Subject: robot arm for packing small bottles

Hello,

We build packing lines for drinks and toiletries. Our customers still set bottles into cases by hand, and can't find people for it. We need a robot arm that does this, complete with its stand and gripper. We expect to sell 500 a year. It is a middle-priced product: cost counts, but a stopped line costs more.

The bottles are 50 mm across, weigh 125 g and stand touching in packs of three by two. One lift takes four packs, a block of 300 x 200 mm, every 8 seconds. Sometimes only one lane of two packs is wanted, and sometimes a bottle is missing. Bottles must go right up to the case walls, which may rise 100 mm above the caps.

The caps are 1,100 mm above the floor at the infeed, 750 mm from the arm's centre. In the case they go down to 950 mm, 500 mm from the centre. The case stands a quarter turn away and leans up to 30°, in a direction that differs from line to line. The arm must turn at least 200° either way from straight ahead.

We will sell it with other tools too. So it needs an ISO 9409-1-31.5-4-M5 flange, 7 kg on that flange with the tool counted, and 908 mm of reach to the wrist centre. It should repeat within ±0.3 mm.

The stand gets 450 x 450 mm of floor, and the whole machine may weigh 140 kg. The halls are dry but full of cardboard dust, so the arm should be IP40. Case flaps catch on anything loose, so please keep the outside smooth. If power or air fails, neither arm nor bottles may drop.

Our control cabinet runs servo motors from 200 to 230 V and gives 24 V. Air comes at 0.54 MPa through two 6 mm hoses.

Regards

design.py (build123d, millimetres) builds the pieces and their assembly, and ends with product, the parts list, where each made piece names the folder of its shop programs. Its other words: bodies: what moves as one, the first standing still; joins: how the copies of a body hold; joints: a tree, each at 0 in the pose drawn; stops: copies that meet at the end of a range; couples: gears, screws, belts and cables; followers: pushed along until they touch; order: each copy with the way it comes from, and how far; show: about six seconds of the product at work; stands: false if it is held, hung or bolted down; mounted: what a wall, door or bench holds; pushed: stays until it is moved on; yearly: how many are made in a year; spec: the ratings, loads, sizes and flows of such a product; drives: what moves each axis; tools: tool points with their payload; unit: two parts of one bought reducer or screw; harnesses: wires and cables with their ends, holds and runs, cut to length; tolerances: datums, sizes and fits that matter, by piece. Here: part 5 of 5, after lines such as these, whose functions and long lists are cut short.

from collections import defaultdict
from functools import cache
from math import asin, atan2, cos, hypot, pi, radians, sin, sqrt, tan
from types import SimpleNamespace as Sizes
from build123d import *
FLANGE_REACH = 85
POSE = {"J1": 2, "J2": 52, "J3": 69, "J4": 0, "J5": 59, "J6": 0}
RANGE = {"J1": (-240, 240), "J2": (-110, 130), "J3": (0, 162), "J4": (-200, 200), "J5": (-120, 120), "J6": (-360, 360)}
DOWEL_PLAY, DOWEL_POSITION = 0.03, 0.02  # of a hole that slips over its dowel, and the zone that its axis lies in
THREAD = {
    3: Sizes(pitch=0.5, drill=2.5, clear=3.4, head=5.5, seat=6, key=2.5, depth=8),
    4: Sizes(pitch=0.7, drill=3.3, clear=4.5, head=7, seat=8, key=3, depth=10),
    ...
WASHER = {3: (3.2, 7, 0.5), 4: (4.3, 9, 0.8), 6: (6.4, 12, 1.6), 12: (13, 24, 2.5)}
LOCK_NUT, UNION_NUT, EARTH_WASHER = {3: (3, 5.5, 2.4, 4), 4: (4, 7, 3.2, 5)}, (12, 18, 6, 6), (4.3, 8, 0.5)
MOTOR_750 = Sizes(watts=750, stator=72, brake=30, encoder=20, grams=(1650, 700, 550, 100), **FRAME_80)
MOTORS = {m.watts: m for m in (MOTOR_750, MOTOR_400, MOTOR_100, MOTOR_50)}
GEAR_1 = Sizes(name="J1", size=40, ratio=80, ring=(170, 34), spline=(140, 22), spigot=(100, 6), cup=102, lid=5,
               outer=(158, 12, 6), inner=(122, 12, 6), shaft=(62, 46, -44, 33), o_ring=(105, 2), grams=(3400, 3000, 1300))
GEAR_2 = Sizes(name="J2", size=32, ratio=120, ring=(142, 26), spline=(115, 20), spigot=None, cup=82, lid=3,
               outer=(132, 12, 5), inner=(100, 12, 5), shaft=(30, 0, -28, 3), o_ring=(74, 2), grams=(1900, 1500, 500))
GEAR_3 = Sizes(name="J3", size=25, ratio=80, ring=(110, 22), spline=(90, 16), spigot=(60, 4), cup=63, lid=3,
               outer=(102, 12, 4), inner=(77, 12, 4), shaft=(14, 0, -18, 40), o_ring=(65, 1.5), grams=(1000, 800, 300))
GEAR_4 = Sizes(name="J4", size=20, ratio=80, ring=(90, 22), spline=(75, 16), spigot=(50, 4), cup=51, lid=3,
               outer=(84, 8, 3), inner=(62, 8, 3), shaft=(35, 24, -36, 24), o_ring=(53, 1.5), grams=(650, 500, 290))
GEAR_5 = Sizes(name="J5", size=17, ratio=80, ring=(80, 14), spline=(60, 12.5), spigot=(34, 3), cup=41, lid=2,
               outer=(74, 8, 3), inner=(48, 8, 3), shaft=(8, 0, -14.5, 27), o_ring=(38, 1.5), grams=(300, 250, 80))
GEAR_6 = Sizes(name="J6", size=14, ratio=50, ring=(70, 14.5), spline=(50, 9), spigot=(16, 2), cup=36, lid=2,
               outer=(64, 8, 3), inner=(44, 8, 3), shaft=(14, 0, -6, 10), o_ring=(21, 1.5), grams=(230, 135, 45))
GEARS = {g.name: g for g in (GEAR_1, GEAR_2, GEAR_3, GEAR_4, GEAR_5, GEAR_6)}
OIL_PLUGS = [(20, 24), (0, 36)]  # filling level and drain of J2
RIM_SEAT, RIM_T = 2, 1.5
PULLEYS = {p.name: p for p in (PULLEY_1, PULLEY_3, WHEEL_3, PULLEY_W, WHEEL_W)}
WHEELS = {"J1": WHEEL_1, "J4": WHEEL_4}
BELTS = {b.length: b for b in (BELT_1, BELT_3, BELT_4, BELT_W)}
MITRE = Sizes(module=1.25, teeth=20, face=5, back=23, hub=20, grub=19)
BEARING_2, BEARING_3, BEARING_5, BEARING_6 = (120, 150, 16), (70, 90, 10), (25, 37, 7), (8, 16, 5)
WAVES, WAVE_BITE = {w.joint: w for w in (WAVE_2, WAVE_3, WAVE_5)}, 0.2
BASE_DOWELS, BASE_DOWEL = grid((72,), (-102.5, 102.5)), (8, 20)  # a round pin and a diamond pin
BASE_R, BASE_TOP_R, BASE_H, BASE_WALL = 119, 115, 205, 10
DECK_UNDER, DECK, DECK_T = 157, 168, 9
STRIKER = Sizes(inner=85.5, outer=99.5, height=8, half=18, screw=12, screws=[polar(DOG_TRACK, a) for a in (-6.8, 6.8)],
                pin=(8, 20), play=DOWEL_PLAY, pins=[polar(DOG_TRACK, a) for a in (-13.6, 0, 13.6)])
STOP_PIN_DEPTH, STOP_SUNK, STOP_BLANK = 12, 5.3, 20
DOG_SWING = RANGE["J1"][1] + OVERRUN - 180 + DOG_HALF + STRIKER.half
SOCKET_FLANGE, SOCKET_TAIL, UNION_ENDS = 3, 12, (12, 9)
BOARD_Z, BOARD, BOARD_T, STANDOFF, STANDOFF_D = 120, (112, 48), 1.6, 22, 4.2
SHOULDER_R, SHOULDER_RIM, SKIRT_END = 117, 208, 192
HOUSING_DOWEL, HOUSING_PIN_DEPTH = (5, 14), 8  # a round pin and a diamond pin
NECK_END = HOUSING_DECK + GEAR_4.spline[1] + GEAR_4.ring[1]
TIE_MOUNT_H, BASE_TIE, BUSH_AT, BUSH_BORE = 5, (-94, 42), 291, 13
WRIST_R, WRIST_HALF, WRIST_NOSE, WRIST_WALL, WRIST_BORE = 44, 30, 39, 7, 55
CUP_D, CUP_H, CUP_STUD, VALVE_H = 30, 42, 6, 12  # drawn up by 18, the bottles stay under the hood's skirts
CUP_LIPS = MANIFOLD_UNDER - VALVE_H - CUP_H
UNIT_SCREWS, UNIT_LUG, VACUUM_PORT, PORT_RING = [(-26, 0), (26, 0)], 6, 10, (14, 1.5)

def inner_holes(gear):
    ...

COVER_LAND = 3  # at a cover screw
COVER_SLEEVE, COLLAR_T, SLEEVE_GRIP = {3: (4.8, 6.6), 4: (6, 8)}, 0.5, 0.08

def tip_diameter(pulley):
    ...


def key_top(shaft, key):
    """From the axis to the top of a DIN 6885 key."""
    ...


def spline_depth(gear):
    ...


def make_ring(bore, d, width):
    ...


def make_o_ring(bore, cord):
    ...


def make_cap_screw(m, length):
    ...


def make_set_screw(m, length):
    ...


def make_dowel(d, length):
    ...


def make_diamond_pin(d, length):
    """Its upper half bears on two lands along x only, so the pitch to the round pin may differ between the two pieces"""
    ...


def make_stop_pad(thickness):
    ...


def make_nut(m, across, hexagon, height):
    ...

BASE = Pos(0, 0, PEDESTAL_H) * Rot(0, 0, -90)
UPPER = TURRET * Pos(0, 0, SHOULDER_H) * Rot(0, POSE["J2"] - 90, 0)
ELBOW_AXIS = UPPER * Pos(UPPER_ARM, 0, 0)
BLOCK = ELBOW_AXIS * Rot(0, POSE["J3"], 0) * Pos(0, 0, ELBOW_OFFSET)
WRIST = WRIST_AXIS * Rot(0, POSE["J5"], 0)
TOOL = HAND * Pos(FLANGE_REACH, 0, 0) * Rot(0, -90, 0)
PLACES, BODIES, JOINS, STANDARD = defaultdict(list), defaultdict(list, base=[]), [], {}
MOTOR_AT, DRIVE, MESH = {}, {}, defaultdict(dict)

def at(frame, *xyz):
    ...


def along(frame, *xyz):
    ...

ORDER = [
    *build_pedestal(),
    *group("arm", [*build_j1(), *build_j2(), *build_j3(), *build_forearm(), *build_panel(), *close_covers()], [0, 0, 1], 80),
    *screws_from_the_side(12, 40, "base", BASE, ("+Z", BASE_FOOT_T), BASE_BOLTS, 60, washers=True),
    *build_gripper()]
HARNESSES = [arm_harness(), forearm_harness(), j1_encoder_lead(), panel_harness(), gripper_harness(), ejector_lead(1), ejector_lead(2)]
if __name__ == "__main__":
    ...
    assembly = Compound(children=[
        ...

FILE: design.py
        *[place * make_cap_screw(6, 45) for place in PLACES["Cap screw M6x45"]],  # Cap screw M6x45
        *[place * make_cap_screw(12, 40) for place in PLACES["Cap screw M12x40"]],  # Cap screw M12x40
        PLACES["Dowel 3x8"][0] * make_dowel(3, 8),  # Dowel 3x8-1
        *[place * make_dowel(4, 10) for place in PLACES["Dowel 4x10"]],  # Dowel 4x10
        *[place * make_dowel(5, 12) for place in PLACES["Dowel 5x12"]],  # Dowel 5x12
        PLACES["Dowel 5x14"][0] * make_dowel(*HOUSING_DOWEL),  # Dowel 5x14-1
        *[place * make_dowel(8, 20) for place in PLACES["Dowel 8x20"]],  # Dowel 8x20
        *[place * make_dowel(10, 28) for place in PLACES["Dowel 10x28"]],  # Dowel 10x28
        PLACES["Diamond pin"][0] * make_diamond_pin(*BASE_DOWEL),  # Diamond pin-1
        PLACES["J4 diamond pin"][0] * make_diamond_pin(*HOUSING_DOWEL),  # J4 diamond pin-1
        *[place * make_nut(*LOCK_NUT[3]) for place in PLACES["Lock nut M3"]],  # Lock nut M3
        *[place * make_nut(*LOCK_NUT[4]) for place in PLACES["Lock nut M4"]],  # Lock nut M4
        *[place * make_o_ring(*PORT_RING) for place in PLACES["O-ring 14x1.5"]],  # O-ring 14x1.5
        PLACES["O-ring 21x1.5"][0] * make_o_ring(*GEAR_6.o_ring),  # O-ring 21x1.5-1
        PLACES["O-ring 38x1.5"][0] * make_o_ring(*GEAR_5.o_ring),  # O-ring 38x1.5-1
        PLACES["O-ring 53x1.5"][0] * make_o_ring(*GEAR_4.o_ring),  # O-ring 53x1.5-1
        PLACES["O-ring 65x1.5"][0] * make_o_ring(*GEAR_3.o_ring),  # O-ring 65x1.5-1
        PLACES["O-ring 74x2"][0] * make_o_ring(*GEAR_2.o_ring),  # O-ring 74x2-1
        PLACES["O-ring 105x2"][0] * make_o_ring(*GEAR_1.o_ring),  # O-ring 105x2-1
        *[place * make_set_screw(3, 5) for place in PLACES["Set screw M3x5"]],  # Set screw M3x5
        *[place * make_set_screw(4, 8) for place in PLACES["Set screw M4x8"]],  # Set screw M4x8
        PLACES["Set screw M5x10"][0] * make_set_screw(5, 10),  # Set screw M5x10-1
        *[place * make_stop_pad(3) for place in PLACES["Stop pad 3"]],  # Stop pad 3
        *[place * make_stop_pad(4) for place in PLACES["Stop pad 4"]],  # Stop pad 4
        PLACES["Stop pad 12"][0] * make_stop_pad(12),  # Stop pad 12-1
        *[place * make_ring(*WASHER[3]) for place in PLACES["Washer M3"]],  # Washer M3
        *[place * make_ring(*WASHER[4]) for place in PLACES["Washer M4"]],  # Washer M4
        *[place * make_ring(*WASHER[6]) for place in PLACES["Washer M6"]],  # Washer M6
        *[place * make_ring(*WASHER[12]) for place in PLACES["Washer M12"]],  # Washer M12
    ])


# ================================================================ the product
def made(material, finish, *names):
    return {name: {"folder": name.lower().replace(" ", "_"), "material": material, "finish": finish} for name in names}


def bought(name, finish, grams, **more):
    return {"bought": name, "finish": finish, "grams": grams, **more}


def thread(male, d, start, end, pitch=None):
    return {"male": male, "d": d, "pitch": pitch or THREAD[d].pitch, "from": list(start), "to": list(end)}


def motor_pieces(m):
    name = f"AC servo motor 200 V {m.watts} W, 3000 rpm (6700 at most), {m.side} mm frame, with 24 V spring brake and absolute encoder"
    parts = zip(("Stator", "Rotor", "Brake", "Encoder"), ("black paint", "steel", "dark grey paint", "black plastic"), m.grams)
    pieces = {f"{part} {m.watts} W": bought(name, finish, grams) for part, finish, grams in parts}
    if m is MOTOR_750:
        pieces["Rotor 750 W"]["threads"] = [thread(False, 5, (0, 0, m.stub), (0, 0, m.stub - 14))]
    return pieces


def reducer_pieces(g):
    name, face = f"strain wave reducer unit size {g.size}, {g.ratio}:1, sealed, in {'oil' if g is GEAR_2 else 'grease'}, with crossed roller bearing", -g.spline[1]
    parts = zip(("flexspline", "circular spline", "wave generator"), ("steel", "blackened steel", "steel"), g.grams)
    pieces = {f"{g.name} {part}": bought(name, finish, grams) for part, finish, grams in parts}
    pieces[f"{g.name} circular spline"]["threads"] = [thread(False, g.inner[2], (*p, face), (*p, face + spline_depth(g))) for p in inner_holes(g)]
    if wheel := WHEELS.get(g.name):
        pieces[f"{g.name} wave generator"]["threads"] = [thread(False, wheel.screw, (*p, g.shaft[2]), (*p, g.shaft[2] + 10)) for p in wheel.screws]
    if g is GEAR_2:
        pieces["J2 flexspline"]["threads"] = [thread(False, 5, (*p, g.ring[1]), (*p, 0.8 * g.ring[1])) for p in OIL_PLUGS]
    return pieces


def stock_pulley(p):
    name, z = f"timing pulley {p.teeth}-{p.pitch}M, {'flanged, ' if p.rim else ''}bore {p.bore} H7 with keyway", p.width / 2 + RIM_SEAT
    grub = thread(False, p.grub[0], (tip_diameter(p) / 2, 0, z), (key_top(p.bore, p.key), 0, z))
    return bought(name, "aluminium", p.grams, material="aluminium 7075-T6", threads=[grub])


def preload_washer(w):
    name = f"bearing preload wave washer for a {w.bearing[1]} bore, {w.t} thick, {w.free} high when free and {w.fitted} as fitted"
    return bought(name, "steel", w.grams, material="spring steel", flexible=True)


def sealed_bearing(number, size, *grams):
    name = "sealed ball bearing {}-2RS {}x{}x{}".format(number, *size)
    return {f"Bearing {number} {ring} ring": bought(name, "steel", mass) for ring, mass in zip(("inner", "outer"), grams)}


def hinge(name, on, moves, place, axis=(0, 0, 1)):
    limits = {"range": [end - POSE[name] for end in RANGE[name]]} if name in RANGE else {}
    return {"name": name, "type": "hinge", "on": on, "moves": moves, "at": at(place), "axis": along(place, *axis), **limits}


def pose(seconds, j1, j2, j3, j4=0, j6=0):
    angles = dict(zip(POSE, (j1, j2, j3, j4, 180 - j2 - j3, j6)))
    return {"move": {name: angle - POSE[name] for name, angle in angles.items()}, "seconds": seconds}


WHITE = "#ecedf0 paint"
CARRIES_MOTOR = {"J1": "base", "J2": "upper arm", "J3": "upper arm", "J4": "elbow", "J5": "forearm", "J6": "forearm"}
# N m at the joint, rated (motor x ratio x 0.8 at most) and peak (what the reducer bears), and degrees a second
RATINGS = {"J1": (200, 600, 288), "J2": (229, 459, 321), "J3": (102, 178, 360), "J4": (24, 71, 337), "J5": (22, 56, 450), "J6": (6.9, 18, 720)}

product = {
    "name": "Six-axis case packing robot arm, 7 kg, 908 mm, on a pedestal with a vacuum gripper",
    "yearly": 500,
    "pieces": {
        **made("stainless steel 304", "stainless steel", "Foot plate", "Column half", "Top plate"),
        **made("aluminium A356", WHITE, "Base", "Shoulder", "Upper arm", "Elbow block", "J4 housing", "Forearm", "Wrist housing"),
        **made("ABS", "#ecedf0 plastic", "Shoulder cover", "Arm cable cover", "Arm belt cover", "Elbow cover", "Forearm cover"),
        **made("steel C45", "blackened steel", "J2 drive flange", "J2 hub", "J3 hub", "Wrist sleeve", "Shaft spacer"),
        **made("alloy steel 42CrMo4", "steel", "Gear shaft"),
        **made("stainless steel 420", "stainless steel", "J1 seal track", "J4 seal track"),
        **made("alloy steel 42CrMo4", "nickel", "Tool flange"),
        **made("aluminium 6061-T6", "aluminium", "J5 bearing cap", "J6 carrier", "J1 input pulley", "J4 input pulley", "Tool adapter", "Manifold", "Manifold lid"),
        **made("aluminium 6061-T6", "black paint", "Post head", "Gripper post"),
        **made("acetal (POM)", "white plastic", "J1 cable sleeve", "J4 cable sleeve"),
        **made("mild steel S235", "zinc steel", "J1 motor plate", "J3 motor plate", "J4 motor plate", "Wrist motor plate", "J1 stop block"),
        **made("steel C45", "zinc steel", "J1 striker"),
        **made("alloy steel 42CrMo4", "blackened steel", "J1 dog ring"),
        **made("steel DC01", "zinc steel", "Bottom plate", "Connector panel", "Base cable bracket", "Shoulder cable bracket", "Arm cable bracket"),
        **made("steel DC01", WHITE, "Battery cover"),
        **made("aluminium 5052-H32", "#d2ac38 paint", "Gripper hood"),
        **made("aluminium 5052-H32", "aluminium", "Gripper grille"),
        **made("PA12", "black plastic", "Arm conduit holder", "Gripper conduit holder", "Battery bay"),
        **made("PA12", "white plastic", "J2 hub liner", "J3 hub liner", "Shoulder fairlead", "Arm fairlead"),
        **made("PET", "white plastic", "Shoulder glide plate", "Arm glide plate", "Elbow glide plate"),
        **made("rubber NBR", "black rubber", "Manifold gasket"),
        **made("FR4", "green", "Battery board"),
        **{name: piece for m in MOTORS.values() for name, piece in motor_pieces(m).items()},
        **{name: piece for g in GEARS.values() for name, piece in reducer_pieces(g).items()},
        **{f"Belt {b.length}": bought(f"toothed belt {b.length}-{b.small.pitch}M-{b.width}", "black rubber", b.length * b.width // 300, material="rubber CR") for b in BELTS.values()},
        **{f"Bearing 688 {ring} ring": {"bought": "BEARING 688"} for ring in ("inner", "outer")},
        **sealed_bearing("6824", BEARING_2, 200, 370),
        **sealed_bearing("6814", BEARING_3, 45, 90),
        **sealed_bearing("6805", BEARING_5, 8, 14),
        **{name: stock_pulley(p) for name, p in PULLEYS.items()},
        **{f"{joint} wave washer": preload_washer(w) for joint, w in WAVES.items()},
        "J2 retaining ring": bought("flat wire snap ring (circlip) for a 150 bore", "steel", 39, material="spring steel", flexible=True),
        "J1 buffer": bought("cast urethane buffer bar, 70 Shore D, 18.4 x 16.5 x 130", "#c98a2b plastic", 46, material="TPU"),
        "J1 lip seal": bought("rotary shaft seal 205x220x8, packed with grease", "black rubber", 45, material="rubber NBR"),
        "J2 shaft seal": bought("rotary shaft seal 30x42x6", "black rubber", 8, material="rubber FKM"),
        "J4 lip seal": bought("rotary shaft seal 95x105x6, packed with grease", "black rubber", 12, material="rubber NBR"),
        "J2 sealing cap": bought("end cap seal 22x4", "black rubber", 3, material="rubber NBR"),
        "Oil plug": bought("sealing screw plug M5x5", "zinc steel", 2, threads=[thread(True, 5, (0, 0, 0), (0, 0, -5))]),
        "Origin plug": bought("push-in hole plug 5 mm", "white plastic", 0.2, material="silicone"),
        "Pull plug": bought("pull plug for a 5 mm hole", "white plastic", 0.2, material="silicone"),
        "Key 3x8": bought("parallel key DIN 6885 A 3x3x8", "steel", 0.5),
        "Key 6x18": bought("parallel key DIN 6885 A 6x6x18", "steel", 5),
        "Key 5x12": bought("parallel key DIN 6885 A 5x5x12", "steel", 2),
        "Mitre gear": bought("hardened stock mitre gear, module 1.25, 20 teeth, bore 8 with keyway", "steel", 30,
                             threads=[thread(False, 3, (MITRE.hub / 2, 0, MITRE.grub), (BEARING_6[0] / 2, 0, MITRE.grub))]),
        # Pins for power, socket contacts for signals: the controller's two cables can't be swapped.
        "Power socket": bought("box receptacle MS3102 28-21P, 37 pins of 13 A, 500 V", "#4d5340 paint", 90),
        "Signal socket": bought("box receptacle MS3102 28-21S, 37 socket contacts", "#4d5340 paint", 90),
        "Air union": bought("bulkhead push-in union M12x1 for 6 mm hose", "#2f6fc4 plastic", 14, material="brass",
                            threads=[thread(True, 12, (0, 0, 0), (0, 0, -UNION_ENDS[0]), 1)]),

        "Hand socket": bought("panel socket M16, 19 contacts, with two SH headers behind", "nickel", 18,
                              threads=[thread(True, 16, (0, 0, 0), (0, 0, -UNION_ENDS[0]), 1.5), thread(True, 16, (0, 0, 4), (0, 0, 11), 0.75)]),
        "Hand plug": bought("angled plug M16, 19 contacts", "black plastic", 30, threads=[thread(False, 16, (0, 0, 0), (0, 0, 7), 0.75)]),
        # An ejector sucks while its valve has no current, and its non-return valve keeps the vacuum if the air fails.
        "Ejector": bought("compact vacuum ejector 50 l/min with 24 V 1 W shut-off and blow-off valve, non-return valve, vacuum switch and silencer", "light grey paint", 190),
        "Flow valve": bought("vacuum check valve M10x1, aluminium, with pre-applied sealant", "aluminium", 6,
                             threads=[thread(True, 10, (0, 0, 0), (0, 0, CUP_STUD), 1), thread(False, 10, (0, 0, -VALVE_H), (0, 0, CUP_STUD + 1 - VALVE_H), 1)]),
        "Junction box": bought("passive junction box 24 V, two M8 ports, with lead", "black plastic", 110),
        "Suction cup": bought(f"bellows suction cup {CUP_D} mm on an M10x1 stud with pre-applied sealant", "#4f9c80 plastic", 16, threads=[thread(True, 10, (0, 0, 0), (0, 0, CUP_STUD), 1)]),
        "Post grommet": bought("rubber grommet 35 x 42", "black rubber", 9, material="rubber EPDM"),
        "Eye plug": bought("screw plug M10, polyamide", "black plastic", 4, threads=[thread(True, 10, (0, 0, 0), (0, 0, -10))]),
        "Tie mount": bought("bonded cable tie mount 25 x 25", "white plastic", 2, material="PA6"),
        "J4 cable bush": bought(f"slit cable grommet 21 x {BUSH_BORE}", "black rubber", 2, material="rubber EPDM"),
        "Earth lock washer": bought("serrated lock washer DIN 6798 A 4.3", "zinc steel", 0.14),
        "Diamond pin": bought("diamond locating pin 8 x 20, shank m6, head g6, hardened stainless steel", "stainless steel", 6),
        "J4 diamond pin": bought("diamond locating pin 5 x 14, shank m6, head g6, hardened stainless steel", "stainless steel", 2),
        **{f"Cover sleeve M{m}": bought(f"headed compression limiter for M{m}, knurled, {d} x {COVER_LAND}", "nickel", m / 10, material="brass")
           for m, (d, _) in COVER_SLEEVE.items()},
        "Cover screw M3": {"bought": "ISO4762 M3x8", "finish": "stainless steel"},  # A2-70 with a polyamide patch
        "Cover screw M4": {"bought": "ISO4762 M4x10", "finish": "stainless steel"},  # A2-70 with a polyamide patch
        "Earth screw": {"bought": "ISO4762 M4x6"},
        "Standoff": {"bought": f"STANDOFF M3x{STANDOFF}"},
        "Union nut": {"bought": "ISO4035 M12x1"},
        **STANDARD,
        "Cap screw M12x40": {**STANDARD["Cap screw M12x40"], "finish": "zinc steel"},  # zinc flake coated
    },
    "bodies": dict(BODIES),
    # Glue is retaining compound on bearing seats and seal tracks, epoxy on pads, buffers and the tie mount, and transfer tape on the glide plates.
    # The standoffs are self-clinching
    "joins": JOINS,
    "joints": [
        hinge("J1", "base", "shoulder", BASE * Pos(0, 0, BASE_H)),
        hinge("J2", "shoulder", "upper arm", UPPER, (0, 1, 0)),
        hinge("J3", "upper arm", "elbow", ELBOW_AXIS, (0, 1, 0)),
        hinge("J4", "elbow", "forearm", BLOCK * Pos(NECK_END, 0, 0), (1, 0, 0)),
        hinge("J5", "forearm", "wrist", WRIST, (0, 1, 0)),
        hinge("J6", "wrist", "tool", WRIST * Pos(FLANGE_REACH, 0, 0), (1, 0, 0)),
        {**hinge("dog", "base", "dog", BASE * Pos(0, 0, DECK)), "range": [-DOG_SWING, DOG_SWING]},
        *[hinge(f"{j} rotor", body, f"{j} rotor", MOTOR_AT[j][1]) for j, body in CARRIES_MOTOR.items()],
        *[hinge(f"{j} input", CARRIES_MOTOR[j], f"{j} input", PLACES[f"{j} wave generator"][0]) for j in ("J1", "J3", "J4", "J5")],
        hinge("J6 input", "wrist", "J6 input", WRIST * Pos(WRIST_NOSE, 0, 0), (1, 0, 0)),
        hinge("J6 cross shaft", "wrist", "J6 cross shaft", WRIST * Pos(0, -WRIST_HALF, 0), (0, -1, 0)),
    ],
    "stops": [{"joint": "dog", "at": way * DOG_SWING, "between": ["J1 dog ring-1", f"J1 buffer-{k}"]} for k, way in ((1, -1), (2, 1))],
    "followers": [{"joint": "dog", "between": ["J1 dog ring-1", "J1 striker-1"], "pushed": True}],
    "couples": [
        # Against the circular spline a strain wave unit gives -ratio, against the flexspline ratio + 1.
        *[{"follows": follower, "drive": g.name, "ratio": ratio, "between": [f"{g.name} wave generator-1", f"{g.name} {output}-1"], "unit": True}
          for g, follower, ratio, output in (
              (GEAR_1, "J1 input", -GEAR_1.ratio, "flexspline"), (GEAR_2, "J2 rotor", GEAR_2.ratio, "circular spline"),
              (GEAR_3, "J3 input", GEAR_3.ratio + 1, "circular spline"), (GEAR_4, "J4 input", -GEAR_4.ratio, "flexspline"),
              (GEAR_5, "J5 input", GEAR_5.ratio + 1, "circular spline"), (GEAR_6, "J6 input", GEAR_6.ratio + 1, "circular spline"))],
        # The J6 belt runs on the forearm, so its motor also turns with J5; the couples give only the share of J6
        {"follows": "J6 cross shaft", "drive": "J6 input", "ratio": -1, "between": ["Mitre gear-1", "Mitre gear-2"]},
        *[{"follows": f"{j} rotor", "drive": "J6 cross shaft" if j == "J6" else f"{j} input", "between": [stage["small"], stage["large"]], "belt": stage["belt"]}
          for j, stage in MESH.items()],
    ],
    "drives": [{"joint": j, "by": DRIVE[j][:2], "rated": rated, "peak": peak, "speed": speed, "brake": True, **({"with": "J5"} if j == "J6" else {})}
               for j, (rated, peak, speed) in RATINGS.items()],
    # The arm is rated for 7 kg with the flange down, gripper (3.8 kg) included, and for 16.2 N m about J4 and J5.
    # That leaves 3 kg at the cups (24 bottles), with the gripper within 45 degrees of plumb and J1 at half speed, or one lane of twelve at any tilt.
    # The full load asks 21 N m of J5 with the gripper level, and 50 in the fastest swing; the reducer bears 56.
    # Here the 7 kg count on top of the gripper, which is the harder case for J1 to J3
    "tools": [{"on": "Tool flange-1", "at": at(TOOL), "payload_kg": 7}],
    # The controller stands in its own cabinet (200 to 230 V, 2 kVA); its two cables end at the panel's sockets.
    # Motors: six servo amplifiers, 3-phase 200 V, by the power socket (13 A a contact). Rated and peak amps: J1 and J2 4.8 and 15 on AWG18,
    #   J3 2.6 and 8 on AWG20, J4 to J6 0.9 and 2.8 on AWG24. The controller fuses every rail.
    # Earth: each motor has its wire and earths the link that carries it; the panel and the shoulder have a wire and a screw of their own.
    # Brakes: 24 V, 0.4 A each, from the controller's six brake outputs, by the power socket. They close without current.
    # Encoders: 5 V, 0.5 A in all, and a screened cable each, by the signal socket and the battery board; its cells give 3.6 V, 0.3 mA when off.
    #   The screens run unbroken from the encoders' cases to the signal socket, and the board bonds them to the panel.
    # Hand: 24 V, 0.4 A, eight outputs and eight inputs, from the signal socket to the hand socket. Outputs 1 and 2 work the ejectors' valves;
    #   inputs 1 and 2 read their vacuum switches. Air: two 6 mm hoses at 0.54 MPa, which part at straight push-in couplings in the elbow.
    # Stop: the cell's emergency stop, door switch and enabling switch are two-channel inputs of the controller; either channel cuts motors and brakes.
    "harnesses": HARNESSES,
    "order": ORDER,
    # The striker's three dowel holes are drilled and reamed in one clamping, and so are the shoulder's.
    "tolerances": {name: {"features": [{"at": [*p, z], "size": "H7", "position": DOWEL_POSITION} for p in STRIKER.pins]}
                   for name, z in (("Shoulder", SKIRT_END + STOP_PIN_DEPTH / 2), ("J1 striker", STRIKER.height / 2))},
    "show": [pose(0.6, 2, 61, 70), pose(0.8, 2, 28, 88), pose(1.4, -75, 8, 112, 0, -77), pose(1, -75, 42, 124, 12, -77),
             pose(0.8, -75, 8, 112, 0, -77), pose(1.4, 2, 56, 40, 0, 180), pose(0.8, 2, 52, 69)],
    # The loads are the rated one, and 24 bottles in the fastest swing.
    # The flows are suction: 0.8 bar below the room's pressure
    "spec": {"grams": 122000, "volts": 230, "ip": 40, "mates": [["Tool flange-1", "PCD 31.5"]],
             "loads": [{"on": "Tool flange-1", "newtons": 69, "way": [0, 0, -1]},
                       {"on": "Manifold-1", "newtons": 68, "way": along(TOOL, 0, 1, 0), "at": at(TOOL, 0, 0, CUP_LIPS)}],
             "flows": [{"of": "air", "bar": 0.8, "in": at(PLACES["Suction cup"][cup], 0, 0, -5), "out": at(ejector, 0, 0, 15), "bore": 3.5}
                       for cup, ejector in zip((0, 3), PLACES["Ejector"])]},
    # Eight M16 floor anchors hold the foot plate, and the arm works behind the cell's fence.
    "stands": False,
    "mounted": ["Foot plate-1"],
}
